**Hand-over after the visit to the university robotics laboratory**

They need a wheeled snake robot with telescopic links, to study how a long body climbs steps by changing its length as well as bending. They order one a year, write their own control software and do their own repairs with hand tools.

**What their study fixes**
- Eight yaw joints, seven pitch joints, fifteen links that each change length, and eight pairs of wheels. The wheels run free: only the body's movement may drive it.
- It climbs a 200 mm step by raising its front two modules, and can wait a minute with its head up.
- Yaw at least ±80°, pitch at least ±90°.
- Each link grows by at least a quarter of its shortest length, within 15 s, and keeps its length when power is cut.

**Limits**
- At most 2.7 m long when straight and at its shortest, to lie on their storage rack.
- At most 13 kg, so that two people can lift it.
- All wheels must stand on their 140 mm wide test plank.
- Students work beside it. No link may close on a finger with more than 140 N, the ISO/TS 15066 value.

**What it connects to**
- A 12 V, 360 W bench supply with a stop button. Supply and PC stay off the robot.
- Ceiling cameras follow the head, which needs a flat, dull area of at least 40 × 30 mm on top for markers.

**Surroundings**
- Indoors, dry, 15 to 30 °C, on carpet or vinyl with ordinary dust.

**Money**
- The grant allows about €30,000 for parts and workshop time. There is no budget for tooling that pays back only over a series.

The designer's answer:

## What one step asks of a joint and a link

The front two modules and the head are about a fifth of the robot, or 2.6 kg at the 13 kg limit. Their centre lies about 0.26 m ahead of the lifting joint with the slides in, and 0.33 m with them out.

- **Pitch:** 2.6 × 9.81 × 0.26 = 6.6 N m with the slides in, 8.4 N m with them out.
- **Yaw:** dragging the next wheel pair sideways takes 16 N × 0.8 grip × 0.19 m = 2.4 N m.
- **Link:** standing upright under the same modules, it lifts 2.6 × 9.81 = 26 N. It may never push more than 140 N.
- **Length:** head and tail take about 195 mm of the 2.7 m, which leaves (2,700 − 195) / 15 = 167 mm a link.

## Options weighed

| Choice | Taken | Rejected, and why |
|---|---|---|
| Joint drive | Bus servo with gears, encoder and driver inside, 10.6 N m stall | The smaller servo used in the slides stalls at 3 N m, under the 6.6 N m needed. Separate motors, reducers, encoders and amplifiers for 30 axes would strain €30,000 |
| Length drive | Tr8 × 2 screw, turned by a small bus servo | A ball screw or a rack has no lock of its own. Without power, only the unrated drag of the servo's gears or fifteen brakes would hold the length |
| Guide | Miniature profile rail, size 9, long carriage | Plain bushes 40 mm apart see 13.8 / 0.04 = 345 N each. At friction 0.2 they eat 138 N, more than the 114 N of push |
| Wheels | On the pitch axis | Placed mid-link, they leave the floor with the link that is being lifted |

## Fitting a slide into 145 mm

From pitch axis to yaw axis, a front link holds the joint bracket (32 mm), gear case (26), slide servo (34), a gap for leads (8.25) and the rear part of the yaw servo (44.75). That makes 145 mm. The slide adds 45 mm.

The screw lies beside the slide servo, not in line with it. In the front unit the yaw servo runs out between two plates: the left one carries the nut, the right one the rail. In the rear unit the same mechanism is turned a quarter turn, because a fork must grip the next yaw servo from above and below. All fifteen slides share screw, nut, gears, bearings and rail, which saves set-ups and spares.

## Keeping bending out of the screw

The nut hangs on two trunnions in open slots and floats 0.5 mm each way. The carriage therefore takes the joint's torque, plus the thrust times its offset from the link's centre line:

- front: 10.6 + 114 × 0.028 = 13.8 N m
- rear: 10.6 + 114 × 0.039 = 15 N m

The carriage is rated at 18.6 N m, to be confirmed with its supplier. If the yaw and pitch joints beside a slide stall at the same time, both moments load the same balls. With each yaw joint held to 2.5 N m by its current limit, they add up to 13.8 + 2.5 = 16.3 N m in front and 15 + 2.5 = 17.5 N m behind; at the yaw servo's full stall torque it would be 24 and 26 N m. The carriage stands still at the mouth of the housing, next to the joint. The rail moves, and stiffens its plate.

A double-row angular contact bearing (static rating 950 N) takes the 114 N both ways. A small bearing steadies the far end and floats in its seat.

## Limiting the push to 140 N

A link that closes while it stands upright adds the 26 N it carries. With a limit of 140 N a finger would get 166 N, so the limit is 140 − 26 = 114 N. The slide servo's current limit gives 0.138 N m. Through 42 and 24 teeth that is 0.079 N m at the screw: 114 N at a thread friction of 0.10, and 81 N at 0.17. Each limit is set on a force gauge.

The thread's slope is 2 / (π × 7) = 0.091, against an effective friction of 0.104 with fresh grease. It locks, but narrowly; drag in the servo's gears helps. A ball-ended key through the cover winds a slide back by hand without power; in a front unit it comes in 3° aslant, past the joint bracket. At the tail the block's cup is in its way: there the left wheel comes off first, with its carrier, and the key's short arm goes in.

Each yaw servo has a current limit too: 2.5 N m, just over the 2.4 N m it uses. A finger 50 mm from the axis then gets 2.5 / 0.05 = 50 N, where full stall torque would give 212 N. The push reaches 140 N only 18 mm from the axis, inside the bracket or fork, and is to be tested there. In an upright link the yaw axis lies level, so wherever the front is raised, the PC keeps its yaw joints within 30° of straight: even with all 2.6 kg standing 0.19 m above one, it then holds 2.6 × 9.81 × 0.19 × sin 30° = 2.4 N m. That weight can add to the push: a finger then gets (2.5 + 2.4) / 0.05 = 98 N at 50 mm, and 140 N at 35 mm from the axis, which is to be tested too.

## Need against supply, by axis

| Axis | Needs | Drive gives | Bearings and structure |
|---|---|---|---|
| Yaw | 2.4 N m | 2.1 lasting, 2.5 N m limit, 272:1 | Horn and idler both held, by a fork; by a bracket at the head |
| Pitch | 6.6 to 8.4 N m | 2.1 lasting, 10.6 N m stall, 272:1 | Bracket at stall: arm 19 MPa; web 58 to 116 MPa, to be tested |
| Slide | 26 N | 81 N lasting, 114 N limit | Carriage 16.3 and 17.5 of 18.6 N m, with both joints at their limits; the 6% left covers no jolts, so a lower pitch limit has to be worked out |

The joint bracket is folded from 3 mm sheet. At 2 mm its web could reach 260 MPa when a pitch joint stalls, and 5052-H32 yields at about 190 MPa; at 3 mm it is 260 × (2 / 3)² = 116 MPa at most.

## Making one robot with a single mould

| Pieces | Material | Process |
|---|---|---|
| Gear cases, housings, rail tray, fork web | Aluminium 6061-T6 | Milled; most inside corners 3.2 mm radius or more |
| Nut plate, fork top | Aluminium 7075-T6 | Milled in one piece with the yoke |
| Rail plate, fork bottom, axle carrier, retainer | Aluminium 7075-T6 | Laser-cut, then milled or drilled |
| Covers, caps, strap, cradle, side plates | Aluminium 5052-H32, 0.8 and 1.5 mm | Laser-cut; folded where needed |
| Joint brackets, servo angles | Aluminium 5052-H32, 3 mm and 2 mm | Laser-cut and folded; the brackets' web holes drilled after folding; anodised black |
| Feed screw, nut | Stainless 303, phosphor bronze | Turned, then milled |
| Drive gear, pinion | Acetal, 7075-T6 | Turned, teeth cut |
| Stub axle, wheel hub | 7075-T6, 6061-T6 | Turned; milled |
| Head, tail block, rims, lead saddles | PA12 | Printed |
| Tyres | Natural rubber | Moulded, in a simple turned mould |

Cost settles the boxes. A milled skeleton holds only what must be true, and a folded cover closes it. Milling closed boxes would add machine time for surfaces that only keep dust out.

Servos, rails, bearings, connectors and screws are bought.

## Carrying 30 A through a moving body

A trunk of two 4 mm² cores runs from the tail to lever connectors on each rear unit. Each module has a board with one fuse per servo. All drives at rated load draw 16 A, and the PC keeps the sum of their current limits under 28 A.

Trunk loops are cut for the whole range: 240 mm for ties up to 217 mm apart at a yaw joint, 225 for 210 at a pitch joint. Ties at both ends keep pull off the connectors. The rear tie sits on a 45° ramp, so that the pitch loop stands up between the wheels.

## Assembly and repair

1. Build each front unit: gear case and slide servo, then the rail side with its cover, the nut plate, the screw housing with its cover, and the board.
2. Stack the rear unit round the next yaw servo: lower tine, tray, gear case, upper tine, screw housing, side plates, pitch servo.
3. Join the modules from the head back. A shim of 0.3 to 0.7 mm on each idler fills the gap, so that no bracket loads a servo along its axis.
4. Fit each pair of wheels once its joint is closed. At the end, tie down the loops, set the force limits and home the slides.

Modules part at the joint bracket's screws, once the wheels beside it and the cables are off. Changing a rear slide servo means unstacking that rear unit.

## Check against the brief

| Target | Verdict |
|---|---|
| 8 yaw, 7 pitch, 15 slides, 8 free wheel pairs | Met |
| 200 mm step | To be tested. The angle is asin(200 / 290) = 44°. The lift is under stall but over the lasting torque, so it must be brief; how brief, the servo's maker has to say |
| Wait a minute, head up | To be tested. Lasting torque is enough only with the slides in and the raised link steeper than about 76° |
| Yaw ±80°, pitch ±90° | Yaw: the joint turns ±91°. On the floor that is met with the slides in: 16 × 0.8 × 0.145 = 1.9 of 2.5 N m. With them out, 2.4 N m is too close on a guessed grip, so the PC has to draw them in first. In a raised link missed, at only ±30°, as the current limit may not hold the weight beyond that; more needs a higher limit, a guard, and a lower pitch limit to spare the carriage. Pitch: the joint turns ±110°, but from 85° up the trunk loop may be pushed sideways onto a tyre, so the last 5° up are to be tested, and the loop needs a guide there |
| Growth of a quarter | Met: 45 / 145 = 31% |
| Within 15 s | Met: 45 / 4.5 = 10 s unloaded, a little more under load |
| Length kept without power | To be tested; the thread's margin is small. If a slide creeps, it needs a Tr8 × 1.5 screw and nut: slope 0.066, and 45 / 3.4 = 13 s. They push harder at the same current, so its limit must then be set anew |
| 2.7 m | Met: 15 × 145 + 141 + 52 = 2,368 mm |
| 13 kg | To be tested by weighing: first estimate 10 kg, about 11.5 kg when summed by unit |
| 140 mm plank | Met: 120 mm over the tyres |
| 140 N on a finger | Slides: 114 + 26 = 140 N at most, when closing upright; to be tested one by one, with the gauge's error taken off each limit. Yaw joints: 50 N at 50 mm from the axis, 98 N in a raised link; to be tested inside the bracket and fork, and out to 35 mm from the axis. Nearer in, the push can exceed 140 N, so gaps that admit a finger need covers, which aren't in the model yet. Pitch joints: missed; at stall one pinches with 10.6 / 0.05 = 212 N at 50 mm from its axis |
| 12 V, 360 W | Met while the PC holds 28 A: 336 W |
| Marker area 40 × 30 mm | Met: 44 × 34 mm of black felt |
| Repair with hand tools | To be tested on a rear unit |
| 15 to 30 °C, carpet, dust | To be tested; there are covers but no seals |
| €30,000 | Not costed. Served by bought servos, one slide drive used fifteen times, folded covers and printed rims. Quotes must also show whether the tyre mould pays on one robot's 16 tyres |

These weak spots remain, and all are still open:

- The pitch joints have no finger-safe limit, so the robot is lifted only with the supply off. Each needs a guard that keeps fingers out of its fold, whose reach and room beside the cable loop have to be worked out. The model below doesn't have this guard yet, and it must be in before I release the robot.
- The joints go limp without power, so the stop button drops a raised front, and sideways too, as the yaw axis in an upright link lies level. Wherever the front is raised, a barrier must keep people out of its reach, 3 × (145 + 45) + 141 = 711 mm round the second pitch joint; the fall can still damage the robot, so a tether has to be worked out. As students work beside it, the laboratory must be asked about the barrier.
- The slides' gaps are open and nothing is sealed. The housings' mouths need wipers against dust.
- Cable loops stand above the 120 mm high body and can catch under low furniture. Unless the laboratory can keep such furniture away, they need a hoop.
- The slide encoders know only one turn, so the PC must store the turn count. The laboratory's own software has to do this, hold the 28 A and 30° limits, and draw the slides in before it yaws on the floor.

design.py (build123d, millimetres) builds the pieces and their assembly, and ends with product, the parts list, where each made piece names the folder of its shop programs. Its other words: bodies: what moves as one, the first standing still; joins: how the copies of a body hold; joints: a tree, each at 0 in the pose drawn; stops: copies that meet at the end of a range; couples: gears, screws, belts and cables; rolls: how it runs on the floor; cables: drawn only; order: each copy with the way it comes from, and how far; show: about six seconds of the product at work; along: threaded on before the wire is fixed; yearly: how many are made in a year; spec: the ratings, loads, sizes and flows of such a product; drives: what moves each axis. Part 1 of 3:

FILE: design.py
"""Wheeled snake robot with telescopic links: 8 yaw joints, 7 pitch joints, 15 slides and 8 pairs of free wheels."""

from collections import defaultdict, namedtuple
from math import acos, cos, pi, radians, sin, tan

from build123d import *


# ---------------------------------------------------------------- axes
MODULES = 8
LINK = 145  # yaw axis to pitch axis, slide run in
STROKE = 45
OVERTRAVEL = 0.5  # from each working limit to its rubber buffer
YAW_RANGE = 91
PITCH_RANGE = 110
WIDTH = 120
HEIGHT = 120

YAW = {1: 4, 2: 0, 3: 35, 4: 55, 5: 44, 6: 52, 7: 4, 8: 19}
PITCH = {1: -107, 2: 105, 3: 0, 4: 0, 5: 0, 6: 0, 7: 0}
FRONT_OUT = {1: 0, 2: 0, 3: 0, 4: 22, 5: 0, 6: 45, 7: 0, 8: 45}
REAR_OUT = {1: 0, 2: 36, 3: 12, 4: 18, 5: 45, 6: 0, 7: 45}
WHEEL_TURN = {1: 27, 2: 15, 3: 0, 4: 0, 5: 0, 6: 30, 7: 15, 8: 10}
TAIL_AT = (560, 60)
TAIL_HEADING = 138
MIDDLE = 5  # the module that the joints are counted out from

# ---------------------------------------------------------------- threads and holes
PITCH_OF = {2: 0.4, 2.5: 0.45, 3: 0.5, 4: 0.7, 8: 2}
CLEAR = {2: 2.2, 2.5: 2.7, 3: 3.4}
SINK = {2.5: 5.6, 3: 6.8}  # countersinks for ISO 10642
TAB_HOLE = 3  # for M2.5 in a folded tab: takes up the scatter of the bend
CUTTER_R = 3.2  # inside corners of milled pockets
Area = namedtuple("Area", "x0 x1 y0 y1 r", defaults=[CUTTER_R])
Holes = namedtuple("Holes", "spots along d depth kind head", defaults=["clear", None])  # kind: clear, reamed, seat (reamed, blind), tapped or blind (tapped); head: (diameter, depth), depth 0 for a countersink
UP, DOWN, AHEAD, BACK, LEFT, RIGHT = (0, 0, 1), (0, 0, -1), (1, 0, 0), (-1, 0, 0), (0, 1, 0), (0, -1, 0)
BOTH = (-1, 1)


def ring(diameter, angles, z):
    return [(diameter / 2 * cos(radians(a)), diameter / 2 * sin(radians(a)), z) for a in angles]


def from_both_sides(spots, half, d, depth, kind):
    """The same holes, at (x, z), into the faces at y = -half and y = half."""
    return [Holes([(x, s * half, z) for x, z in spots], (0, -s, 0), d, depth, kind) for s in BOTH]


def drilled_depth(holes):
    return holes.depth + 4 * PITCH_OF[holes.d] if holes.kind == "blind" else holes.depth


# ---------------------------------------------------------------- servos: axis z, horn on top, case toward -x
Servo = namedtuple("Servo", "width length depth nose horn_d horn_out horn_t")
JOINT = Servo(33.5, 58.5, 44, 13.75, 26, 2.6, 4.6)  # Dynamixel X540 envelope
SLIDER = Servo(28.5, 46.5, 34, 11.25, 20.5, 2, 4)  # Dynamixel X430 envelope
SERVO_CORNER = 3
HORN_FACE = JOINT.depth / 2 + JOINT.horn_out
HORN_CIRCLE = 22
HORN_ANGLES = [22.5 + 45 * k for k in range(8)]
IDLER_ANGLES = [a for a in HORN_ANGLES if abs(a % 180 - 90) < 45]  # four screws hold the idler, which passes no torque; the horn takes all eight
HORN_HOLES = Holes(ring(HORN_CIRCLE, HORN_ANGLES, 0), DOWN, 2.5, 4, "tapped")
HORN_WINDOW = 16
SHIM_D, SHIM_T = 28, 0.5  # on the idler; picked from 0.3 to 0.7 to fill the gap, so that no bracket or fork loads a servo along its axis
JOINT_SIDE = [(x, s * 8) for x in (-4, -36) for s in BOTH]
JOINT_TAIL = [(-41.5, s * 13.5) for s in BOTH]  # the corner holes in its back, behind the sockets
JOINT_HOLES = [*from_both_sides(JOINT_SIDE, JOINT.width / 2, 2.5, 4, "tapped"), Holes([(x, y, -JOINT.depth / 2) for x, y in JOINT_TAIL], UP, 2.5, 4, "tapped")]
BUS_PLUG = (12.3, 3.8, 6.5)  # JST EH, four poles
SOCKET_DEPTH = 5
JOINT_SOCKETS = [(-32, s * 9, -JOINT.depth / 2) for s in BOTH]
SLIDER_COVER = 1
SLIDER_SOCKETS = [(0, s * (SLIDER.width - BUS_PLUG[2]) / 2, SLIDER_COVER + (BUS_PLUG[1] - SLIDER.depth) / 2) for s in BOTH]  # open to the side
SLIDER_WIRE_WAYS = [Area(-5, 5, *sorted((s * 10, s * SLIDER.width)), 0) for s in BOTH]  # through the back cover
SLIDER_FACE = [(x, s * 11) for x in (8, -32) for s in BOTH]
SLIDER_TAIL = [(s * 8, t * 6) for s in BOTH for t in BOTH]
SLIDER_HOLES = [Holes([(x, y, SLIDER.depth / 2) for x, y in SLIDER_FACE], DOWN, 2.5, 4, "tapped"),
                Holes([(SLIDER.nose - SLIDER.length, y, z) for y, z in SLIDER_TAIL], AHEAD, 2.5, 4.5, "tapped")]
SLIDER_CIRCLE = 16
SLIDER_HORN_HOLES = Holes(ring(SLIDER_CIRCLE, (0, 90, 180, 270), 0), DOWN, 2, 2.4, "tapped")  # the X430 horn takes 2 mm of screw at most
SLIDER_PILOT = 8

# ---------------------------------------------------------------- slide drive: x or z from the wall that the nut runs in to
FRONT_WALL = 60  # from the pitch axis
REAR_WALL = 73
MODULE = 0.8  # spur stage
GEAR_TEETH = 42
PINION_TEETH = 24
BACKLASH = 0.08
CENTRES = MODULE * (GEAR_TEETH + PINION_TEETH) / 2
TOOTH_FACE = 5
TEETH_AT = -14
SERVO_FACE = -2
GEAR_HUB_D = 20
GEAR_T = SERVO_FACE - SLIDER.horn_out - TEETH_AT
GEAR_RECESS = (22, 1.8)  # leaves 1.8 of each screw in the horn
GEAR_HOLES = Holes(ring(SLIDER_CIRCLE, (0, 90, 180, 270), GEAR_T - GEAR_RECESS[1]), DOWN, CLEAR[2], GEAR_T - GEAR_RECESS[1])
GEAR_ROOM_R = MODULE * (GEAR_TEETH + 2) / 2 + 0.6
SCREW_D = 8  # Tr8 x 2, greased with lithium grease, as are the trunnions
LEAD = PITCH_OF[SCREW_D]
EDGE = 0.3  # lead-in chamfers
# The fixed bearing takes the thrust both ways: 30/5, double row angular contact, C0 950 N, for 114 N along it and the gear's 9 N across
THRUST_BORE, THRUST_D, THRUST_W, THRUST_RACE = 5, 14, 7, 7.4
THRUST_AT = -6.5
THRUST_END = THRUST_AT + THRUST_W
THRUST_PROUD = 0.1  # of its seat, so that the retainer clamps its outer ring
THRUST_LIP = 11.5  # bore of the shoulder behind the outer ring, and of the retainer
RETAINER_D, RETAINER_T, RETAINER_SPAN, RETAINER_EAR = 16.4, 2, 20.4, 7.6
RETAINER_HOLES = Holes(ring(RETAINER_SPAN, (90, 270), 0), UP, CLEAR[2.5], RETAINER_T, "clear", (SINK[2.5], 0))
JOURNAL, BEARING_D, BEARING_W, BEARING_RACE = 4, 9, 4, 5.6  # 684 steadies the far end: it is pressed onto the journal, and floats in its seat
JOURNAL_FIT = 0.01
END_PLAY = 0.3
FAR_TIGHT, FAR_LOOSE = 0.005, 0.01  # k5 on the journal, G6 in the seat
COLLAR_D, COLLAR_L = 7, 1
RELIEF_D, RELIEF_L = 5.4, 1.5 * LEAD
THREAD_FROM = THRUST_END + COLLAR_L + RELIEF_L
NUT_D, NUT_L, NUT_HALF = 13, 10, 6.5
TRUNNION, TRUNNION_END = 5, 12
TRUNNION_D = TRUNNION - 0.05
NUT_FLOAT = 0.5  # each way across the screw
NUT_HOLE = Holes([(NUT_L / 2, 0, 0)], BACK, SCREW_D, NUT_L, "tapped")
BUFFER, BUFFER_T, BUFFER_HOLE = Area(-6.5, 6.5, -12.5, 12.5, 1), 1, BEARING_D + 0.5
NEAR_WALL = THRUST_END + 1.5
NUT_AT = NEAR_WALL + BUFFER_T + OVERTRAVEL + NUT_L / 2
FAR_WALL = 2 * NUT_AT - NEAR_WALL + STROKE
PINION_HUB_D = 10
PINION_BOSS = 0.5
PINION_L = THRUST_AT - TEETH_AT
FLAT_AT = 2.2  # the flat that drives the pinion's D bore, from the axis
FLAT_END = THRUST_AT + END_PLAY
PINION_HOLE = Holes([(0, 0, 0)], UP, 4.3, PINION_L, "clear", (SINK[3], 0))  # the broach's pilot; the screw in it draws pinion and inner ring against the collar
SCREW_START, SCREW_END = TEETH_AT + 2, FAR_WALL + BEARING_W - END_PLAY
SCREW_END_HOLE = Holes([(0, 0, SCREW_START)], UP, 3, 7, "blind")

# Miniature profile rail 9 with a long carriage. The rail is screwed to the moving plate, which it stiffens; the carriage stands still in the housing's mouth, next to the joint.
# The carriage alone takes the moments of the joints beside it and the screw's thrust times its offset: with all at their limits 16.3 N m in front and 17.5 N m behind, of the 18.6 N m that it bears
RAIL_L, RAIL_W, RAIL_H, RAIL_WAIST, RAIL_SINK = 86, 9, 6.5, 7.4, 3.5
RAIL_AT = 16  # with the slide run in
RAIL_SPOTS = (-30, -10, 10, 30)
CARRIAGE_L, CARRIAGE_BLOCK, CARRIAGE_W, CARRIAGE_H, CARRIAGE_GAP = 39.9, 29.9, 20, 10, 2
CARRIAGE_AT = RAIL_AT + STROKE / 2
CARRIAGE_SPOTS = [(s * 8, t * 7.5) for s in BOTH for t in BOTH]
CARRIAGE_HOLES = Holes([(x, y, CARRIAGE_H) for x, y in CARRIAGE_SPOTS], DOWN, 3, 3, "tapped")
GROOVE_H, GROOVE_PLAY = 0.5, 0.05  # grooves set rail and carriage parallel to the screw, well within the float of the nut
RAIL_GROOVE_HALF, CARRIAGE_GROOVE_HALF = RAIL_W / 2 + GROOVE_PLAY, CARRIAGE_W / 2 + GROOVE_PLAY
SEAT_T, SEAT_HALF = 3.5, 11.5  # the carriage is screwed on through its seat
RUN_GAP = 1.5  # at least, between a front slide's plates or screws and the walls and caps that they pass

# ---------------------------------------------------------------- housings: z from the screw's axis to the closed side
PLATE_T = 3
GUIDE_T = 4
SHEET_T = 1.5
COVER_T = 0.8
BOX_HALF = 23
BOX_START = -16
BOX_END = FAR_WALL + BEARING_W
BOX_CORNER = 1.5
BOX_ROUND = 2  # plates that lie on a cover keep this far from its fold
BOX_WALL = 3.5
BOX_SKIN = 1.5
FRONT_SCREW = 28  # from the link's centre line
FRONT_INNER = 21.5
FRONT_OUTER = 41
FRONT_SEAT = 19.5  # the step in the gear case that leaves room round the fixed bearing
REAR_SCREW = 38.85
REAR_INNER = 29.5
REAR_OUTER = 53.5
Housing = namedtuple("Housing", "foot skirt rim top rows")  # foot, skirt: the milled housing's lower faces; rim, top: its folded cover; rows: the screws in its sides
FRONT_BOX = Housing(FRONT_SEAT - FRONT_SCREW, -0.5, FRONT_INNER - FRONT_SCREW, FRONT_OUTER - FRONT_SCREW, (3,))
RAIL_BOX = FRONT_BOX._replace(foot=FRONT_BOX.rim)
REAR_BOX = Housing(REAR_INNER - REAR_SCREW, -5, REAR_INNER - REAR_SCREW, REAR_OUTER - REAR_SCREW, (-2, 6.5))
TIE_SPOTS = (4.5, 13)  # where strap, cradle and side plates are screwed on
CAP_SPOT = 54.5
CAP_T = COVER_T
CAP_TAB = 15
CARRIER_SPOTS = [(x, s * 8) for x in (-0.5, 11) for s in BOTH]
COVER_RELIEF = 2 * COVER_T + 0.5  # its corners stay open
COVER_END = BOX_END - 1
KEY_HOLE = 4  # in the back of a screw's cover: without power, a key in the shaft screw winds the self-locking slide off what it has caught

# Under each cover lies a skeleton that is milled in one piece, so that its bearing seats, or the carriage's groove, are true to its feet
HOUSING_START, HOUSING_HALF, HOUSING_ROUND = -14, BOX_HALF - COVER_T - 0.1, 1
RAIL_HOUSING_END = CAP_SPOT + BOX_WALL
BEYOND = HOUSING_HALF + 7  # where a pocket that is open to the side ends
ROOM_HALF = HOUSING_HALF - BOX_WALL
WAY_HALF = 13.5
FOOT_T = 5.5
DECK_T, DECK_END = 4, 16.5  # takes the axle carrier's screws
DECK_FLOOR = FRONT_BOX.top - COVER_T - DECK_T
RIB_END, RIB_FROM = 51, 2  # between the screws the sides are low, thin ribs
WALL_BACK = THRUST_AT + THRUST_PROUD
BOLT_SPOTS, DOWEL_SPOTS = ([(x, s * 17.75) for s in BOTH] for x in (-9.5, -4.5))
DOWEL, DOWEL_L, DOWEL_IN, DOWEL_SLIP = 2, 6, 3.5, 2.05
PINION_HALF = 14.25


def across(x0, x1):
    return Area(x0, x1, -BEYOND, BEYOND, 5.5)


def beside(x0, x1, inner, outer):
    """The same pocket on either side."""
    return [Area(x0, x1, *sorted((s * inner, s * outer))) for s in BOTH]


def screw_windows(box, start):
    """Pockets from the closed side, with their floors: the ledges for the bolts, and the room between the ribs."""
    return [*[(area, box.foot + FOOT_T) for area in beside(BOX_START - 5, NEAR_WALL - BOX_WALL, PINION_HALF, BEYOND)],
            (Area(start, FAR_WALL, -ROOM_HALF, ROOM_HALF), box.skirt - 0.5), (Area(DECK_END, RIB_END, BOX_SKIN - HOUSING_HALF, HOUSING_HALF - BOX_SKIN), RIB_FROM - 0.5)]


def screw_reliefs(box):
    """Pockets from the open side, with their floors: the way of the yoke and its plate."""
    return [(across(NEAR_WALL, FAR_WALL), box.skirt), (across(RIB_END, BOX_END + 7), BUFFER.x0), (across(DECK_END, RIB_END), RIB_FROM)]


FRONT_WINDOWS, REAR_WINDOWS = screw_windows(FRONT_BOX, DECK_END), screw_windows(REAR_BOX, NEAR_WALL)
FRONT_POCKETS = [*screw_reliefs(FRONT_BOX), (Area(NEAR_WALL, DECK_END + 2 * CUTTER_R, -ROOM_HALF, ROOM_HALF), DECK_FLOOR)]
REAR_POCKETS = screw_reliefs(REAR_BOX)
PINION_POCKET = Area(-PINION_HALF, PINION_HALF, -BEYOND, BEYOND, 5.5)  # in y and z, from the back: the fixed bearing is pushed straight in
SEAT_BED = JOINT.width / 2 + GUIDE_T - GROOVE_H + CARRIAGE_H - FRONT_SCREW
SPINE_HALF = 4.25  # the seat and the rib on its back form a tee, which a cross wall joins to the deck
RAIL_WAY = Area(BOX_START - 5, BOX_END + 5, -WAY_HALF, WAY_HALF)
RAIL_WINDOWS = [(area, floor) for inner, floor in ((SPINE_HALF, SEAT_BED + SEAT_T), (SEAT_HALF, RAIL_BOX.skirt - 0.5)) for area in beside(DECK_END, RIB_END, inner, BEYOND)]
RAIL_POCKETS = [(across(SERVO_FACE, BOX_END + 7), RAIL_BOX.skirt), (RAIL_WAY, SEAT_BED - GROOVE_H), (RAIL_WAY._replace(y0=-CARRIAGE_GROOVE_HALF, y1=CARRIAGE_GROOVE_HALF), SEAT_BED),
                *[(area, DECK_FLOOR) for area in beside(RAIL_WAY.x0, DECK_END - BOX_WALL, SPINE_HALF, WAY_HALF) + beside(SERVO_FACE, RAIL_WAY.x1, SEAT_HALF, ROOM_HALF)]]
# In y and z: the ways of the plate with its screws, and of the rail, through the back of the rail's cover and through its cap
RAIL_NOTCHES = [Area(-half, half, RAIL_BOX.rim - 2, top + RUN_GAP, 1) for half, top in ((WAY_HALF, RAIL_BOX.rim), (RAIL_W / 2 + RUN_GAP, SEAT_BED - CARRIAGE_H + RAIL_H))]
CAP_HOLE, CAP_HOLE_AT = 2.5, 5  # in the rail's cap, beside the notch
BEARING_PRESS = 0.01  # more would take up a miniature bearing's play; shoulders hold each one both ways
THRUST_SEAT = Holes([(WALL_BACK, 0, 0)], AHEAD, THRUST_D, THRUST_END - WALL_BACK, "seat", (THRUST_D + 2 * EDGE, 0))
THRUST_WAY = Holes([(WALL_BACK, 0, 0)], AHEAD, THRUST_LIP, NEAR_WALL - WALL_BACK)
FAR_SEAT = Holes([(BOX_END, 0, 0)], BACK, BEARING_D + FAR_LOOSE, BEARING_W, "reamed", (BEARING_D + 2 * EDGE, 0))
RETAINER_TAPS = Holes([(WALL_BACK, s * RETAINER_SPAN / 2, 0) for s in BOTH], AHEAD, 2.5, 4.7, "blind")
CARRIER_HOLES = Holes([(x, y, FRONT_BOX.top - COVER_T) for x, y in CARRIER_SPOTS], DOWN, 2.5, 5, "blind")
RAIL_BOLT_HOLES = Holes([(x, y, RAIL_BOX.top - COVER_T) for x, y in BOLT_SPOTS], DOWN, CLEAR[3], RAIL_BOX.top - COVER_T - RAIL_BOX.foot, "clear", (6, RAIL_BOX.top - COVER_T - RAIL_BOX.foot - FOOT_T))
SEAT_HOLES = Holes([(CARRIAGE_AT + x, y, SEAT_BED + SEAT_T) for x, y in CARRIAGE_SPOTS], DOWN, CLEAR[3], SEAT_T)


def bolt_holes(box):
    return Holes([(x, y, box.foot + FOOT_T) for x, y in BOLT_SPOTS], DOWN, CLEAR[3], FOOT_T)


def dowel_holes(box):
    return Holes([(x, y, box.foot) for x, y in DOWEL_SPOTS], UP, DOWEL_SLIP, DOWEL_IN, "seat")


def wall_holes(box, half=HOUSING_HALF, d=2.5, depth=BOX_WALL + 0.5, kind="tapped"):
    return from_both_sides([(x, z) for x in (*TIE_SPOTS, CAP_SPOT) for z in box.rows], half, d, depth, kind)


# ---------------------------------------------------------------- joint bracket: z is the joint's axis
BRACKET_T = 3  # at 2 the web could yield when a pitch joint stalls
BRACKET_REACH = 32
BRACKET_HALF = 18
BRACKET_NOSE = 14.5
BRACKET_TAPER = 24
BRACKET_GAP = SHIM_T / 2  # each side; the bracket stands this far toward the idler, so that its other arm lies on the horn
BRACKET_WINDOW = Area(16.5, 24, -5, 5, 1.5)
BRACKET_MID = HORN_FACE + BRACKET_GAP + BRACKET_T / 2
BRACKET_FACE = BRACKET_MID + BRACKET_T / 2
BRACKET_PATH = [(-BRACKET_NOSE, -BRACKET_MID), (BRACKET_REACH - BRACKET_T / 2, -BRACKET_MID), (BRACKET_REACH - BRACKET_T / 2, BRACKET_MID), (-BRACKET_NOSE, BRACKET_MID)]
BRACKET_SPOTS = [(s * 15.25, t * 17) for s in BOTH for t in BOTH]
HEAD_SPOTS = [(s * 9, t * 12) for s in BOTH for t in BOTH]
INSERT_SPOTS = [(y, z + BRACKET_GAP) for y, z in HEAD_SPOTS]

# ---------------------------------------------------------------- gear cases: x along the link, z up; areas are in y and z
CASE_BACK = BRACKET_REACH - FRONT_WALL
CASE_FLOOR = SERVO_FACE - 5
HORN_PASS = SLIDER.horn_d + 0.5
FRONT_AXIS = FRONT_SCREW - CENTRES
REAR_AXIS = REAR_SCREW - CENTRES
PLATE_HALF = 12.5
BAND_HALF = PLATE_HALF + 0.75
FRONT_BAND = Area(-FRONT_INNER - 5, FRONT_INNER + 5, -BAND_HALF, BAND_HALF)
FRONT_HOLLOW = Area(-11.5, 10.5, 2 - FRONT_INNER, FRONT_INNER - 2)
FRONT_STEP, FRONT_STEP_FROM = Area(FRONT_SEAT, FRONT_SEAT + 12, -BEYOND, BEYOND, 5.5), HOUSING_START - 0.5
FRONT_NOTCH = Area(-FRONT_INNER - 8, RUN_GAP - JOINT.width / 2, -BAND_HALF, BAND_HALF, 1.6)
SHELF = Area(-15, 15, SLIDER.nose + 0.3, SLIDER.nose + 3, 0)
SHELF_END = 6
BOARD_SPOTS = [(3, s * 12) for s in BOTH]
FRONT_SERVO_HOLES = Holes([(CASE_FLOOR, FRONT_AXIS + y, z) for z, y in SLIDER_FACE[:2]], AHEAD, CLEAR[2.5], SERVO_FACE - CASE_FLOOR)
FRONT_BRACKET_HOLES = Holes([(CASE_BACK, y - BRACKET_GAP, z) for z, y in BRACKET_SPOTS], AHEAD, 2.5, 5, "blind")
BOLT_TAP, DOWEL_SEAT = (3, 5.5, "blind"), (DOWEL, DOWEL_IN + 1, "seat")
FRONT_MOUNT_HOLES = [Holes([(x, y, z) for x, z in spots], along, *hole) for y, along in ((FRONT_SEAT, RIGHT), (-FRONT_INNER, LEFT)) for spots, hole in ((BOLT_SPOTS, BOLT_TAP), (DOWEL_SPOTS, DOWEL_SEAT))]
REAR_MOUNT_HOLES = [Holes([(x, y, REAR_INNER) for x, y in spots], DOWN, *hole) for spots, hole in ((BOLT_SPOTS, BOLT_TAP), (DOWEL_SPOTS, DOWEL_SEAT))]
SHELF_HOLES = Holes([(x, y, SHELF.y1) for x, y in BOARD_SPOTS], DOWN, 2.5, SHELF.y1 - SHELF.y0, "tapped")
REAR_FOOT = -30
FORK_HALF = 16
HORN_SEAT = Holes([(0, 0, GUIDE_T)], DOWN, JOINT.horn_d + 0.06, 1)  # centres the horn in the fork's lower tine
FORK_LOW, FORK_HIGH = HORN_SEAT.depth - HORN_FACE, HORN_FACE + SHIM_T  # the inner faces of the tines
LEG = FORK_HALF + 0.6
LEG_MID = 19.6
REAR_WAY = Area(-LEG, LEG, REAR_FOOT - 7, 0, 5.5)
REAR_THROAT = Area(-14.5, 14.5, REAR_AXIS, REAR_INNER + 7, 5.5)
REAR_HOLLOW = Area(2 - BOX_HALF, BOX_HALF - 2, -18, 20)
REAR_WINDOW = Area(-14, 14, -15, -1)  # the servo covers it
REAR_NOTCH = Area(-LEG, LEG, REAR_FOOT - 8, FORK_LOW + 1, 1.6)
ANGLE_ROW = 25
FOOT_SPOT = -17
CASE_SIDE_SPOTS = [((CASE_FLOOR + SERVO_FACE) / 2, z) for z in (11, -12)]
REAR_SERVO_HOLES = Holes([(CASE_FLOOR, y, REAR_AXIS + z) for z, y in SLIDER_FACE], AHEAD, CLEAR[2.5], SERVO_FACE - CASE_FLOOR)
REAR_ANGLE_HOLES = Holes([(CASE_BACK, s * LEG_MID, t * ANGLE_ROW) for t in BOTH for s in BOTH], AHEAD, 2.5, 5, "blind")
REAR_FOOT_HOLES = Holes([(FOOT_SPOT, s * LEG_MID, REAR_FOOT) for s in BOTH], UP, 2.5, 5, "blind")
REAR_SIDE_HOLES = from_both_sides(CASE_SIDE_SPOTS, BOX_HALF, 2.5, 4.5, "blind")

# ---------------------------------------------------------------- rail tray and side plates of the rear unit
TRAY_BED = FORK_LOW - GUIDE_T + GROOVE_H - CARRIAGE_H
TRAY_BOTTOM = TRAY_BED - SEAT_T
TRAY = Area(FOOT_SPOT - 7.5, BOX_END + CAP_T, -BOX_HALF, BOX_HALF, BOX_CORNER)
SIDE_PLATE = Area(-10, 19, TRAY_BOTTOM, REAR_OUTER - BOX_ROUND, 2)
TRAY_LIP, TRAY_SKIN = TRAY_BOTTOM + 6, TRAY_BOTTOM + BOX_SKIN
TRAY_RIB, TRAY_ROOT = 12.5, 9  # a rib on each side of the carriage carries its moment back to a block between the side plates
TRAY_WAY = Area(TRAY.x0 - 7, TRAY.x1 + 7, -CARRIAGE_GROOVE_HALF, CARRIAGE_GROOVE_HALF, 5.5)
TRAY_POCKETS = [(TRAY_WAY, TRAY_BED), (Area(TRAY_WAY.x0, TRAY_ROOT, -LEG, LEG), TRAY_SKIN), (across(RIB_END, TRAY_WAY.x1), TRAY_LIP),
                (Area(CARRIAGE_AT + CARRIAGE_BLOCK / 2, TRAY_WAY.x1, BOX_SKIN - BOX_HALF, BOX_HALF - BOX_SKIN), TRAY_SKIN),
                *[(area, floor) for outer, floor in ((BEYOND, TRAY_LIP), (BOX_HALF - BOX_SKIN, TRAY_SKIN)) for area in beside(SIDE_PLATE.x1, TRAY_WAY.x1, TRAY_RIB, outer)]]
TRAY_SIDE_SPOTS = [(x, -34) for x in (CASE_SIDE_SPOTS[0][0], TIE_SPOTS[1])]
TRAY_SIDE_HOLES = [*from_both_sides(TRAY_SIDE_SPOTS[:1], BOX_HALF, 2.5, BOX_HALF - LEG, "tapped"), *from_both_sides(TRAY_SIDE_SPOTS[1:], BOX_HALF, 2.5, 4.5, "blind")]
TRAY_FOOT_HOLES = Holes([(FOOT_SPOT, s * LEG_MID, TRAY_BOTTOM) for s in BOTH], UP, CLEAR[2.5], REAR_FOOT - TRAY_BOTTOM, "clear", (5, 4.6))
TRAY_SEAT_HOLES = Holes([(CARRIAGE_AT + x, y, TRAY_BOTTOM) for x, y in CARRIAGE_SPOTS], UP, CLEAR[3], SEAT_T, "clear", (SINK[3], 0))  # flush, so that the underside slides over a step
SIDE_SLIT = Area(SIDE_PLATE.x0 - 5, 7, 19, 23.5, 1.5)
SIDE_SEAM = Area(0, SHEET_T, -29, 14, 0.6)
LID_SPOTS = [(x, REAR_SCREW + z) for x in TIE_SPOTS for z in REAR_BOX.rows]
SIDE_SPOTS = [*CASE_SIDE_SPOTS, *TRAY_SIDE_SPOTS]

# ---------------------------------------------------------------- moving members: x from the yaw axis, away from the slide's housing
PLATE_NOSE = 4
FRONT_NUT_X, FRONT_RAIL_X = FRONT_WALL + NUT_AT - LINK, FRONT_WALL + RAIL_AT - LINK
REAR_NUT_X, REAR_RAIL_X = REAR_WALL + NUT_AT - LINK, REAR_WALL + RAIL_AT - LINK
SHANK_HALF, FRONT_SHANK, REAR_SHANK = 7, 45, 20  # a rail's plate is narrow over the length that stays hidden
# A yoke's two cheeks take the nut's trunnions in open slots: the thrust stays on the screw's axis, and the nut floats and tilts as the plate bends
Yoke = namedtuple("Yoke", "x axis plate")  # where the nut stands, its axis over the plate's underside, and the plate's thickness
FRONT_YOKE, REAR_YOKE = Yoke(FRONT_NUT_X, FRONT_SCREW - JOINT.width / 2, PLATE_T), Yoke(REAR_NUT_X, REAR_SCREW - FORK_HIGH, PLATE_T)
CHEEK_FROM, CHEEK_RISE = NUT_HALF + NUT_FLOAT, 2
SLOT_DEPTH = CHEEK_RISE + TRUNNION / 2 + NUT_FLOAT
WEB_AT = -30
WEB_T = 12
WEB_HALF = (FORK_HIGH - FORK_LOW) / 2
WEB_FLANGE = 5
WEB_SPOT = 9
WEB_CORE = 1.5
WEB_POCKET = Area(BOX_SKIN - WEB_T / 2, WEB_T / 2 - BOX_SKIN, WEB_FLANGE - WEB_HALF, WEB_HALF - WEB_FLANGE)
WEB_HOLES = [Holes([(0, s * WEB_SPOT, t * WEB_HALF) for s in BOTH], (0, 0, -t), 3, WEB_FLANGE + 0.5, "tapped") for t in BOTH]
RAIL_SIDE_HOLES = Holes([(x, y, 0) for x, y in JOINT_SIDE], UP, CLEAR[2.5], GUIDE_T, "clear", (5, GUIDE_T - PLATE_T))
NUT_NOSE_HOLES = Holes([(x, y, PLATE_T) for x, y in JOINT_SIDE[:2]], DOWN, CLEAR[2.5], PLATE_T)
NUT_FLUSH_HOLES = Holes([(x, y, PLATE_T) for x, y in JOINT_SIDE[2:]], DOWN, CLEAR[2.5], PLATE_T, "clear", (SINK[2.5], 0))  # these pass the far bearing's wall
TOP_IDLER_HOLES = Holes(ring(HORN_CIRCLE, IDLER_ANGLES, PLATE_T), DOWN, CLEAR[2.5], PLATE_T)
HORN_SPOT_FACE = Holes([(0, 0, 0)], UP, 28, GROOVE_H)  # the rail's groove runs out into it
BOTTOM_HORN_HOLES = Holes(ring(HORN_CIRCLE, HORN_ANGLES, GROOVE_H), UP, CLEAR[2.5], GUIDE_T - GROOVE_H - HORN_SEAT.depth)
FORK_WINDOW = HORN_WINDOW - 4
FRONT_GROOVE, REAR_GROOVE = (Area(at - RAIL_L / 2 - 5, at + RAIL_L / 2 + CUTTER_R, -RAIL_GROOVE_HALF, RAIL_GROOVE_HALF) for at in (FRONT_RAIL_X, REAR_RAIL_X))
FRONT_RAIL_HOLES, REAR_RAIL_HOLES = (Holes([(at + x, 0, GROOVE_H) for x in RAIL_SPOTS], UP, 3, GUIDE_T - GROOVE_H, "tapped") for at in (FRONT_RAIL_X, REAR_RAIL_X))
TOP_WEB_HOLES, BOTTOM_WEB_HOLES = (Holes([(WEB_AT, s * WEB_SPOT, z) for s in BOTH], way, CLEAR[3], t, "clear", (SINK[3], 0))
                                   for z, way, t in ((PLATE_T, DOWN, PLATE_T), (0, UP, GUIDE_T)))

# ---------------------------------------------------------------- servo angle, strap and cradle
ANGLE_BACK = REAR_WALL + CASE_BACK
ANGLE_T = 2
ANGLE_PATH = [(-1, ANGLE_T / 2), (ANGLE_BACK - ANGLE_T / 2, ANGLE_T / 2), (ANGLE_BACK - ANGLE_T / 2, REAR_INNER - 0.5 - JOINT.width / 2)]
ANGLE_WINDOW = Area(10, 30, -17, 17, 3)
ANGLE_SERVO_HOLES = Holes([(-x, y, ANGLE_T) for x, y in JOINT_SIDE], DOWN, CLEAR[2.5], ANGLE_T)
ANGLE_CASE_HOLES = Holes([(ANGLE_BACK - ANGLE_T, s * LEG_MID, ANGLE_ROW - JOINT.width / 2) for s in BOTH], AHEAD, CLEAR[2.5], ANGLE_T)
FLANGE_HALF = FRONT_OUTER - BOX_ROUND
FLANGE_SPOTS = [(x, s * (FRONT_SCREW + z)) for x in TIE_SPOTS for z in FRONT_BOX.rows for s in BOTH]
STRAP = Area(-6, 18, -FLANGE_HALF, FLANGE_HALF, 2)
TRUNK_D, SPLICE_D = 10, 7
TIE_W, TIE_T = 2.5, 1
Tie = namedtuple("Tie", "at side turn d", defaults=[0, TRUNK_D])  # d: of the bundle that it holds
TRUNK_TIE = Tie(13.5, 15)
LEAD_TIE, YAW_LEAD_TIE = Tie(1, -12), Tie(11.5, -3, -90, SPLICE_D)  # they relieve the board's plugs: of the leads that run back, and of the yaw servo's
WRAP_L = 7  # rubber tape that builds thin leads up to a tie's bundle
TIE_SLOT = (4, 2, 0.5)
# On a rear unit both sleeves are tied down before their cores go into the connectors: the one from behind to a shelf, and the one from ahead to a ramp on it,
# which makes its loop stand up between the wheels. Both are folded out of the right side plate
PITCH_TIE, YAW_TIE = Tie(-8, 35, 165), Tie(26, 36, 30)
RAMP_AT, RAMP_RISE = 0, 45
RAMP_FRAME = Pos(RAMP_AT, 0, REAR_OUTER - SHEET_T / 2) * Rot(0, RAMP_RISE, 0)  # in the middle of the sheet; x runs down the ramp
ANCHOR = Area(RAMP_AT + 2.5, 33, BOX_HALF - 5, 44, 5)
RAMP = Area(-14, 4, BOX_HALF + 2 * SHEET_T, ANCHOR.y1, 2)
ANCHOR_BAND = 8
ANCHOR_PATH = [(BOX_HALF + SHEET_T / 2, TRAY_BOTTOM), (BOX_HALF + SHEET_T / 2, REAR_OUTER - SHEET_T / 2), (ANCHOR.y1, REAR_OUTER - SHEET_T / 2)]
RAMP_PATH = [(RAMP_AT + RAMP.x0 * cos(radians(RAMP_RISE)), REAR_OUTER - SHEET_T / 2 - RAMP.x0 * sin(radians(RAMP_RISE))), *[(x, REAR_OUTER - SHEET_T / 2) for x in (RAMP_AT, ANCHOR.x0)]]
CRADLE_FROM, CRADLE_TO = 0, 25
CRADLE_HALF = SLIDER.width / 2 + 0.25 + SHEET_T / 2
CRADLE_HIGH, CRADLE_LOW = -BOX_HALF - SHEET_T / 2, SLIDER.nose - SLIDER.length - SHEET_T / 2
CRADLE_PATH = [(-FLANGE_HALF, CRADLE_HIGH), (FRONT_AXIS - CRADLE_HALF, CRADLE_HIGH), (FRONT_AXIS - CRADLE_HALF, CRADLE_LOW),
               (FRONT_AXIS + CRADLE_HALF, CRADLE_LOW), (FRONT_AXIS + CRADLE_HALF, CRADLE_HIGH), (FLANGE_HALF, CRADLE_HIGH)]
SLIDER_MID = SERVO_FACE + SLIDER.depth / 2
CRADLE_FLANGE_HOLES = Holes([(x, y, -BOX_HALF - SHEET_T) for x, y in FLANGE_SPOTS], UP, CLEAR[2.5], SHEET_T)
CRADLE_SERVO_HOLES = Holes([(SLIDER_MID + z, FRONT_AXIS + y, CRADLE_LOW - SHEET_T / 2) for y, z in SLIDER_TAIL], UP, CLEAR[2.5], SHEET_T)
CAP_MID = BOX_HALF + 0.05 + CAP_T / 2
CAP_PATH = [(BOX_END - CAP_TAB, -CAP_MID), (BOX_END + CAP_T / 2, -CAP_MID), (BOX_END + CAP_T / 2, CAP_MID), (BOX_END - CAP_TAB, CAP_MID)]

# ---------------------------------------------------------------- wheel: z outward from its inner face
WHEEL_D = 104
WHEEL_W = 15
WHEEL_IN = WIDTH / 2 - WHEEL_W
TYRE_T = 3
TYRE_ROUND = 1.5
TYRE_RIB = (6, 1)  # lies in the rim's groove
RIM_D = WHEEL_D - 2 * TYRE_T
TYRE_BORE = RIM_D - 2  # as moulded; stretched onto the rim, the tread grows by nearly as much
RIM_WALL = 2.5
RIM_LIP_D = 85
DISC_AT = 3
DISC_T = 3
DISC_RING_D = 72
WINDOWS = 6
WINDOW_FROM, WINDOW_TO, WINDOW_NARROW, WINDOW_WIDE = 17, 30, 4, 8.5
WHEEL_SCREW_CIRCLE = 57
WHEEL_SCREW_ANGLES = (0, 120, 240)
CUP_D, CUP_TOP = 24, 13.5
WHEEL_BEARING_D, WHEEL_BEARING_W, WHEEL_BEARING_RACE, WHEEL_JOURNAL = 13, 5, 8.2, 6  # 686
HUB_D, HUB_LIP, HUB_BORE, HUB_ARM, HUB_FILLET = 18, 1.5, 10.5, 8, 5
HUB_SEAT = WHEEL_BEARING_D - BEARING_PRESS
HUB_L = HUB_LIP + 2 * WHEEL_BEARING_W
HUB_HOLES = Holes(ring(WHEEL_SCREW_CIRCLE, WHEEL_SCREW_ANGLES, DISC_AT), DOWN, 3, DISC_AT, "tapped")
RIM_HOLES = Holes(ring(WHEEL_SCREW_CIRCLE, WHEEL_SCREW_ANGLES, DISC_AT + DISC_T), DOWN, CLEAR[3], DISC_T)
CARRIER_T = 3
CARRIER_HALF = 13
CARRIER_END = FRONT_WALL + 15.5
CARRIER_WINDOW = Area(14, 44, -7, 7, 4)  # behind the wheel
AXLE_SEAT = FRONT_OUTER - WHEEL_IN
AXLE_FLANGE_D, AXLE_FLANGE_T, AXLE_PILOT, AXLE_CIRCLE = 20, 5, 8, 14
AXLE_PILOT_D, AXLE_JOURNAL_D = AXLE_PILOT - 0.03, WHEEL_JOURNAL - 0.01
AXLE_END = HUB_L - 0.1
AXLE_END_HOLE = Holes([(0, 0, AXLE_END)], DOWN, 4, 7.5, "blind")
AXLE_HOLES = Holes(ring(AXLE_CIRCLE, (0, 180), AXLE_SEAT - AXLE_FLANGE_T), UP, CLEAR[2.5], AXLE_FLANGE_T)
CARRIER_BOX_HOLES = Holes([(FRONT_WALL + x, y, CARRIER_T) for x, y in CARRIER_SPOTS], DOWN, CLEAR[2.5], CARRIER_T)
CARRIER_AXLE_HOLES = [Holes([(0, 0, CARRIER_T)], DOWN, AXLE_PILOT, CARRIER_T, "reamed"), Holes(ring(AXLE_CIRCLE, (0, 180), CARRIER_T), DOWN, 2.5, CARRIER_T, "tapped")]

# ---------------------------------------------------------------- head, tail and electrics
HEAD_LINK = 100
SKID_AT = HEAD_LINK - 6  # centre of the round underside
HEAD_R = 46
HEAD_HALF_H = 25
HEAD_WALL = 2
HEAD_ROOT = 7  # back wall that takes the inserts
HEAD_CORNER = 3
INSERT_D, INSERT_L = 3.5, 4  # the insert's body and its hole; its knurl, which stands 0.2 a side beyond and melts in, is left off
SKID_T, SKID_ARC, SKID_RISE = 1, 145, 20
PATCH = Area(66, 110, 1 - BRACKET_HALF, BRACKET_HALF - 1, 1)
PATCH_T = 1
TAIL_NECK, TAIL_CUP_D, TAIL_CUP_FROM, TAIL_CUP_TO = 20, 28, 26, 38
TAIL_FLANGE_T = 4
TAIL_BORE = 13
BOARD = Area(-1, 37, -19, 19, 1.5)
BOARD_NOTCH = Area(SERVO_FACE + SLIDER.depth, BOARD.x1 + 1, 9, BOARD.y1 + 1, 0)  # the front slide's lead goes down here, along the back of its servo
BOARD_T = 1.6
SUPPLY_VOLTS, JOINT_AMPS, SLIDER_AMPS = 12, 4.4, 0.18  # a joint servo at stall, a slide servo at its current limit
BOARD_FOOT_AT = (25, -4)
Socket = namedtuple("Socket", "x y top")  # top: of its plug, over the board
BOARD_SOCKETS = {"front slide": Socket(24.75, 15.5, 7), "feed": Socket(25, 8.5, 10), "yaw": Socket(27.5, 0, 14), "pitch": Socket(27.5, -9, 14), "rear slide": Socket(24.75, -15.5, 7)}  # JST EH, XT30, Micro-Fit 3.0
FEED_POLES = 5
BOARD_FOOT = (6, 3)
CLIP, CLIP_AT = (6, 5, 0.6), 8.5  # holds that lead 3.5 clear of the yaw servo when the slide is run in
REAR_CLIP_AT = (14, BOX_HALF + SHEET_T, 2)  # on the anchor plate, before the rear slide's plug
# A saddle lies across the back of each joint servo, behind its plugs. Its tie holds the sleeve over the lead's splices, and the lead or link that passes through that sleeve
SADDLE_W, SADDLE_EAR, SADDLE_TUNNEL = 6, 2.5, 3.5
SADDLE_T = SADDLE_EAR + SHEET_T
SADDLE_TIE = Tie(JOINT_TAIL[0][0], 0, -90, SPLICE_D)
SADDLE_HOLES = Holes([(x, y, SADDLE_EAR) for x, y in JOINT_TAIL], DOWN, CLEAR[2.5], SADDLE_EAR)
SPLICE_BORE, SPLICE_L = 6, 12
CLAMP_W, CLAMP_L, CLAMP_H, CLAMP_POLES = 17, 20.5, HEIGHT - WHEEL_D / 2 - REAR_OUTER, (-5, 0, 5)  # lever connector, 3 x 4 mm2
CLAMP_ENTRY = 4.5
CLAMP_SPOTS = [(x, 6) for x in (4, 21.5)]
TAIL_CLAMP_AT, TAIL_CLAMP_SIDE = 30, (FRONT_INNER + FRONT_OUTER) / 2
PLUG_W, PLUG_T, PLUG_L, BOOT_L = 16, 8, 16, 12  # XT60
PLUG_AT = (-62, -16)

# ---------------------------------------------------------------- cable loops: each is a Bezier curve, whose handles lie in its front link's frame
CORE_D, BRANCH_D, FEED_D, LEAD_D, TWIN_D = 3.4, 3, 7, 3, 2  # 4 mm2, 2.5 mm2, two of these sleeved, a bus lead, two cores of one
# How far a sleeve, and a thin lead, keep the way in which they leave a tie. All are fine-stranded silicone wire; beside plugs and ties some bends are drawn tighter than three diameters
STIFF, SUPPLE = 45, 25
SHARES = (0.12, 0.25, 0.4, 0.6, 0.75, 0.88)
SLEEVE_PAST = 5  # from a rear unit's tie to the end of the sleeve
# Each loop is cut for its joint's whole range, not for this stance. Yaw loops: 240 long, for ties that stand 217 apart at most, with both slides run out.
# Pitch loops: 225, for 210 round a joint that is bent right down, and 170 for the two leads under them. Data links: 180, for 160. Yaw leads: 105, for 90; the last, which passes a connector, 125.
YAW_LOOPS = {2: ((144, -125, 138), (215, 57, 179), (118, 8, 98)), 3: ((208, -40, 138), (93, 96, 159), (123, -38, 82)), 4: ((167, -53, 124), (117, 18, 139), (124, 51, 91)),
             5: ((221, -109, 64), (50, -52, 91), (134, -14, 101)), 6: ((212, -56, 29), (150, 20, 43), (182, -40, 54)), 7: ((158, -169, 132), (33, 32, 135), (137, -55, 71)),
             8: ((242, -78, 68), (188, -32, 64))}
# From 110 degrees down to 85 up a pitch loop stands between the wheels, 8 or more from both tyres under its own weight; only a joint that is folded further pushes it out sideways.
STRAIGHT = range(3, MODULES)
PITCH_LOOPS = {1: ((-17, -32, 17), (-69, -27, 3)), 2: ((48, -75, 34), (52, -124, 121), (96, -62, 94), (151, -89, 87)), **dict.fromkeys(STRAIGHT, ((2, 10, 94), (34, 46, 104), (-24, -50, 159)))}
LEAD_LOOPS = {1: ((-7, -7, 46), (-91, -16, -16)), 2: ((6, -72, 2), (-49, -31, 165), (126, -22, 88)), **dict.fromkeys(STRAIGHT, ((26, 1, 61), (-64, -22, 131)))}
LINK_LOOPS = {2: ((105, -56, 116), (125, 94, 98)), 3: ((166, -49, 88), (140, 108, 77)), 4: ((181, -68, 112), (138, 106, 98)), 5: ((155, -63, 106), (126, 107, 93)),
              6: ((226, -42, 89), (172, 110, 75)), 7: ((109, -58, 114), (129, 97, 98)), 8: ((214, -43, 69), (200, 98, 60))}
YAW_LEAD_LOOPS = {0: ((53, -62, 28), (123, -62, 28)), 22: ((79, -55, 28), (118, -55, 28)), 45: ((106, -39, 28), (115, -39, 28))}  # by how far the slide is run out; they lie flat
TAIL_LEAD_LOOP = ((70, -45, 66), (135, -55, 34))
TAIL_SLEEVE_END, TAIL_PAIR_OVER = ((78, 0, 50), (-1, 0.1, -0.8)), ((46, 11, 35), (-1, 0.25, -0.25))  # from the last sleeve's end its two cores go on, taped together, to the strap's tie
FEED_SLEEVE_END = (-6, -12, 29.5)
BRANCH_OFF = 0.06  # the share of its loop, from the tie, at which the branch leaves the sleeve


# ================================================================ features
def areas(*shapes):
    """A sketch of rounded rectangles."""
    with BuildSketch() as sketch:
        for a in shapes:
            with Locations(((a.x0 + a.x1) / 2, (a.y0 + a.y1) / 2)):
                RectangleRounded(a.x1 - a.x0, a.y1 - a.y0, a.r) if a.r else Rectangle(a.x1 - a.x0, a.y1 - a.y0)
    return sketch.sketch


def bent_section(path, thickness):
    """The section of sheet that is folded along a centre line, with an inside radius of one thickness."""
    with BuildSketch() as sketch:
        with BuildLine():
            FilletPolyline(*path, radius=1.5 * thickness)
        trace(line_width=thickness)
    return sketch.sketch


def turned_section(points):
    """Half a section about z, from (radius, z) corners."""
    with BuildSketch(Plane.XZ) as sketch:
        with BuildLine():
            Polyline(*points, close=True)
        make_face()
    return sketch.sketch


def tie_slots(*ties):
    """The two slots that each tie goes through."""
    with BuildSketch() as slots:
        for tie in ties:
            with Locations(Pos(tie.at, tie.side) * Rot(0, 0, tie.turn)):
                with GridLocations(0, tie.d + TIE_T, 1, 2):
                    RectangleRounded(*TIE_SLOT)
    return slots.sketch


def gear_section(teeth):
    """Involute teeth of 20 degrees, the first on the x axis."""
    pitch_r, angle = MODULE * teeth / 2, radians(20)
    base, root, tip = pitch_r * cos(angle), pitch_r - 1.25 * MODULE, pitch_r + MODULE

    def flank(r, tooth, side):
        roll = acos(min(base / r, 1))
        a = 2 * pi * tooth / teeth + side * ((pi * MODULE / 2 - BACKLASH) / (2 * pitch_r) + tan(angle) - angle - tan(roll) + roll)
        return r * cos(a), r * sin(a)

    with BuildSketch() as sketch:
        with BuildLine():
            for k in range(teeth):
                for side in BOTH:
                    if base > root:
                        Line(flank(root, k, side), flank(base, k, side))
                    ThreePointArc(*[flank(r, k, side) for r in (max(base, root), pitch_r, tip)])
                Line(flank(tip, k, -1), flank(tip, k, 1))
                Line(flank(root, k, 1), flank(root, k + 1, -1))
        make_face()
    return sketch.sketch


def drill(*patterns):
    """Cuts hole patterns into the part that is being built."""
    cut = dict(align=(Align.CENTER, Align.CENTER, Align.MAX), mode=Mode.SUBTRACT)
    for holes in patterns:
        with Locations(*[Plane(spot, z_dir=-Vector(holes.along)) for spot in holes.spots]):
            Cylinder(holes.d / 2, holes.depth, **cut)
            if holes.kind == "blind":
                Cylinder((holes.d - PITCH_OF[holes.d]) / 2, drilled_depth(holes), **cut)
            if holes.head and holes.head[1]:
                Cylinder(holes.head[0] / 2, holes.head[1], **cut)
            elif holes.head:
                Cone(holes.d / 2, holes.head[0] / 2, (holes.head[0] - holes.d) / 2, **cut)


# ================================================================ housings and cases
def housing(box, end, windows, pockets, holes, bearings=True):
    deck = box.top - COVER_T
    with BuildPart() as part:
        extrude(Plane.XY.offset(box.foot) * areas(Area(HOUSING_START, end, -HOUSING_HALF, HOUSING_HALF, 0)), deck - box.foot)
        fillet(part.edges().filter_by(Axis.X).group_by(Axis.Z)[-1], HOUSING_ROUND)
        for area, floor in windows:
            extrude(Plane.XY.offset(floor) * areas(area), deck - floor, mode=Mode.SUBTRACT)
        for area, floor in pockets:
            extrude(Plane.XY.offset(box.foot) * areas(area), floor - box.foot, mode=Mode.SUBTRACT)
        if bearings:
            extrude(Plane.YZ.offset(HOUSING_START) * areas(PINION_POCKET), WALL_BACK - HOUSING_START, mode=Mode.SUBTRACT)
            drill(THRUST_WAY, THRUST_SEAT, FAR_SEAT, RETAINER_TAPS)
        drill(*holes, dowel_holes(box), *wall_holes(box))
    return part.part

def make_front_screw_housing():
    return housing(FRONT_BOX, BOX_END, FRONT_WINDOWS, FRONT_POCKETS, [bolt_holes(FRONT_BOX), CARRIER_HOLES])


def make_rail_housing():
    return housing(RAIL_BOX, RAIL_HOUSING_END, RAIL_WINDOWS, RAIL_POCKETS, [SEAT_HOLES, RAIL_BOLT_HOLES, CARRIER_HOLES], bearings=False)


def make_rear_screw_housing():
    return housing(REAR_BOX, BOX_END, REAR_WINDOWS, REAR_POCKETS, [bolt_holes(REAR_BOX)])


def cover_paths(box):
    """The centre lines of a cover's sheet: across its sides, and along its back."""
    side, back, top = BOX_HALF - COVER_T / 2, BOX_START + COVER_T / 2, box.top - COVER_T / 2
    return [(-side, box.rim), (-side, top), (side, top), (side, box.rim)], [(back, box.rim), (back, top), (0, top)]


def cover_holes(box, spots):
    return [*wall_holes(box, BOX_HALF, TAB_HOLE, COVER_T, "clear"), *[Holes([(x, y, box.top)], DOWN, TAB_HOLE, COVER_T) for x, y in spots]]


def cover_opening(rail):
    """In a cover's back, in y and z: the way of the rail and its plate, or of a key that turns the screw by hand."""
    with BuildSketch() as opening:
        add(areas(*RAIL_NOTCHES)) if rail else Circle(KEY_HOLE / 2)
    return opening.sketch


def cover(box, spots=(), rail=False):
    sides, back = cover_paths(box)
    with BuildPart() as part:
        extrude(Plane.YZ.offset(COVER_END) * bent_section(sides, COVER_T), COVER_END - BOX_START - COVER_RELIEF, dir=BACK)
        extrude(Plane.XZ * bent_section(back, COVER_T), BOX_HALF - COVER_RELIEF, both=True)
        extrude(Plane.YZ.offset(BOX_START) * cover_opening(rail), COVER_T, mode=Mode.SUBTRACT)
        drill(*cover_holes(box, spots))
    return part.part


def make_front_screw_cover():
    return cover(FRONT_BOX, CARRIER_SPOTS)


def make_rail_cover():
    return cover(RAIL_BOX, CARRIER_SPOTS, rail=True)


def make_rear_screw_cover():
    return cover(REAR_BOX)


def cap_holes(box):
    return from_both_sides([(CAP_SPOT, z) for z in box.rows], CAP_MID + CAP_T / 2, TAB_HOLE, CAP_T, "clear")


def rail_cap_opening():
    with BuildSketch() as opening:
        add(areas(*RAIL_NOTCHES))
        with Locations((0, CAP_HOLE_AT)):
            Circle(CAP_HOLE / 2)
    return opening.sketch


def end_cap(box, rail=False):
    with BuildPart() as cap:
        extrude(Plane.XY.offset(box.rim) * bent_section(CAP_PATH, CAP_T), box.top - BOX_ROUND - box.rim, dir=UP)
        if rail:
            extrude(Plane.YZ.offset(BOX_END) * rail_cap_opening(), CAP_T, mode=Mode.SUBTRACT)
        drill(*cap_holes(box))
    return cap.part


def make_front_end_cap():
    return end_cap(FRONT_BOX)


def make_rail_end_cap():
    return end_cap(RAIL_BOX, rail=True)


def make_rear_end_cap():
    return end_cap(REAR_BOX)


def make_front_gear_case():
    back = Plane.YZ.offset(CASE_BACK)
    with BuildPart() as case:
        extrude(back * areas(Area(-FRONT_INNER, FRONT_INNER, -FRONT_INNER, FRONT_INNER, 1)), SERVO_FACE - CASE_BACK)
        extrude(Plane.YZ.offset(SERVO_FACE) * areas(SHELF), SHELF_END - SERVO_FACE)
        with BuildSketch(back):  # the room for the gears
            add(areas(FRONT_BAND, FRONT_HOLLOW))
            with Locations((FRONT_AXIS, 0)):
                Circle(GEAR_ROOM_R)
        extrude(amount=CASE_FLOOR - CASE_BACK, mode=Mode.SUBTRACT)
        with BuildSketch(back):  # the ways for the horn and the rail plate
            add(areas(FRONT_NOTCH))
            with Locations((FRONT_AXIS, 0)):
                Circle(HORN_PASS / 2)
        extrude(amount=SERVO_FACE - CASE_BACK, mode=Mode.SUBTRACT)
        extrude(Plane.YZ.offset(FRONT_STEP_FROM) * areas(FRONT_STEP), SERVO_FACE - FRONT_STEP_FROM, mode=Mode.SUBTRACT)
        drill(FRONT_SERVO_HOLES, FRONT_BRACKET_HOLES, SHELF_HOLES, *FRONT_MOUNT_HOLES)
    return case.part


def make_rear_gear_case():
    back = Plane.YZ.offset(CASE_BACK)
    with BuildPart() as case:
        extrude(back * areas(Area(-BOX_HALF, BOX_HALF, REAR_FOOT, REAR_INNER, 1)), SERVO_FACE - CASE_BACK)
        with BuildSketch(back):  # the room for the gears
            add(areas(REAR_WAY, REAR_HOLLOW, REAR_THROAT))
            with Locations((0, REAR_AXIS)):
                Circle(GEAR_ROOM_R)
        extrude(amount=CASE_FLOOR - CASE_BACK, mode=Mode.SUBTRACT)
        with BuildSketch(back):  # the ways for the horn and the fork
            add(areas(REAR_NOTCH, REAR_WINDOW))
            with Locations((0, REAR_AXIS)):
                Circle(HORN_PASS / 2)
        extrude(amount=SERVO_FACE - CASE_BACK, mode=Mode.SUBTRACT)
        drill(REAR_SERVO_HOLES, REAR_ANGLE_HOLES, REAR_FOOT_HOLES, *REAR_SIDE_HOLES, *REAR_MOUNT_HOLES)
    return case.part


def make_rail_tray():
    top = Plane.XY.offset(REAR_FOOT)
    with BuildPart() as tray:
        extrude(top * areas(TRAY), TRAY_BOTTOM - REAR_FOOT)
        for area, floor in TRAY_POCKETS:
            extrude(top * areas(area), floor - REAR_FOOT, mode=Mode.SUBTRACT)
        drill(TRAY_SEAT_HOLES, TRAY_FOOT_HOLES, *TRAY_SIDE_HOLES)
    return tray.part


def make_fork_web():
    with BuildPart() as web:
        extrude(areas(Area(-WEB_T / 2, WEB_T / 2, -FORK_HALF, FORK_HALF, 0)), WEB_HALF, both=True)
        for side in BOTH:
            extrude(Plane.XZ.offset(side * WEB_CORE / 2) * areas(WEB_POCKET), side * FORK_HALF, mode=Mode.SUBTRACT)
        drill(*WEB_HOLES)
    return web.part


# ================================================================ plates and brackets
def cheeks(yoke):
    return [Area(yoke.x - NUT_L / 2, yoke.x + NUT_L / 2, *sorted((s * CHEEK_FROM, s * PLATE_HALF)), 0) for s in BOTH]


def trunnion_slot(yoke):
    return Area(yoke.x - TRUNNION / 2, yoke.x + TRUNNION / 2, -FORK_HALF - 3, FORK_HALF + 3, 2.2)


def yoke_plate(outline, yoke, *holes):
    top = yoke.axis + CHEEK_RISE
    with BuildPart() as plate:
        extrude(outline, yoke.plate, dir=UP)
        extrude(areas(*cheeks(yoke)), top)
        extrude(Plane.XY.offset(top) * areas(trunnion_slot(yoke)), -SLOT_DEPTH, mode=Mode.SUBTRACT)
        drill(*holes)
    return plate.part


def shanked(rail_x, shank, end, half):
    """A plate that reaches back to the end of its rail."""
    tail = rail_x - RAIL_L / 2
    with BuildSketch() as outline:
        add(areas(Area(tail + shank, end, -half, half, 0), Area(tail, end, -SHANK_HALF, SHANK_HALF, 0)))
        fillet(outline.vertices(), 2)
    return outline.sketch
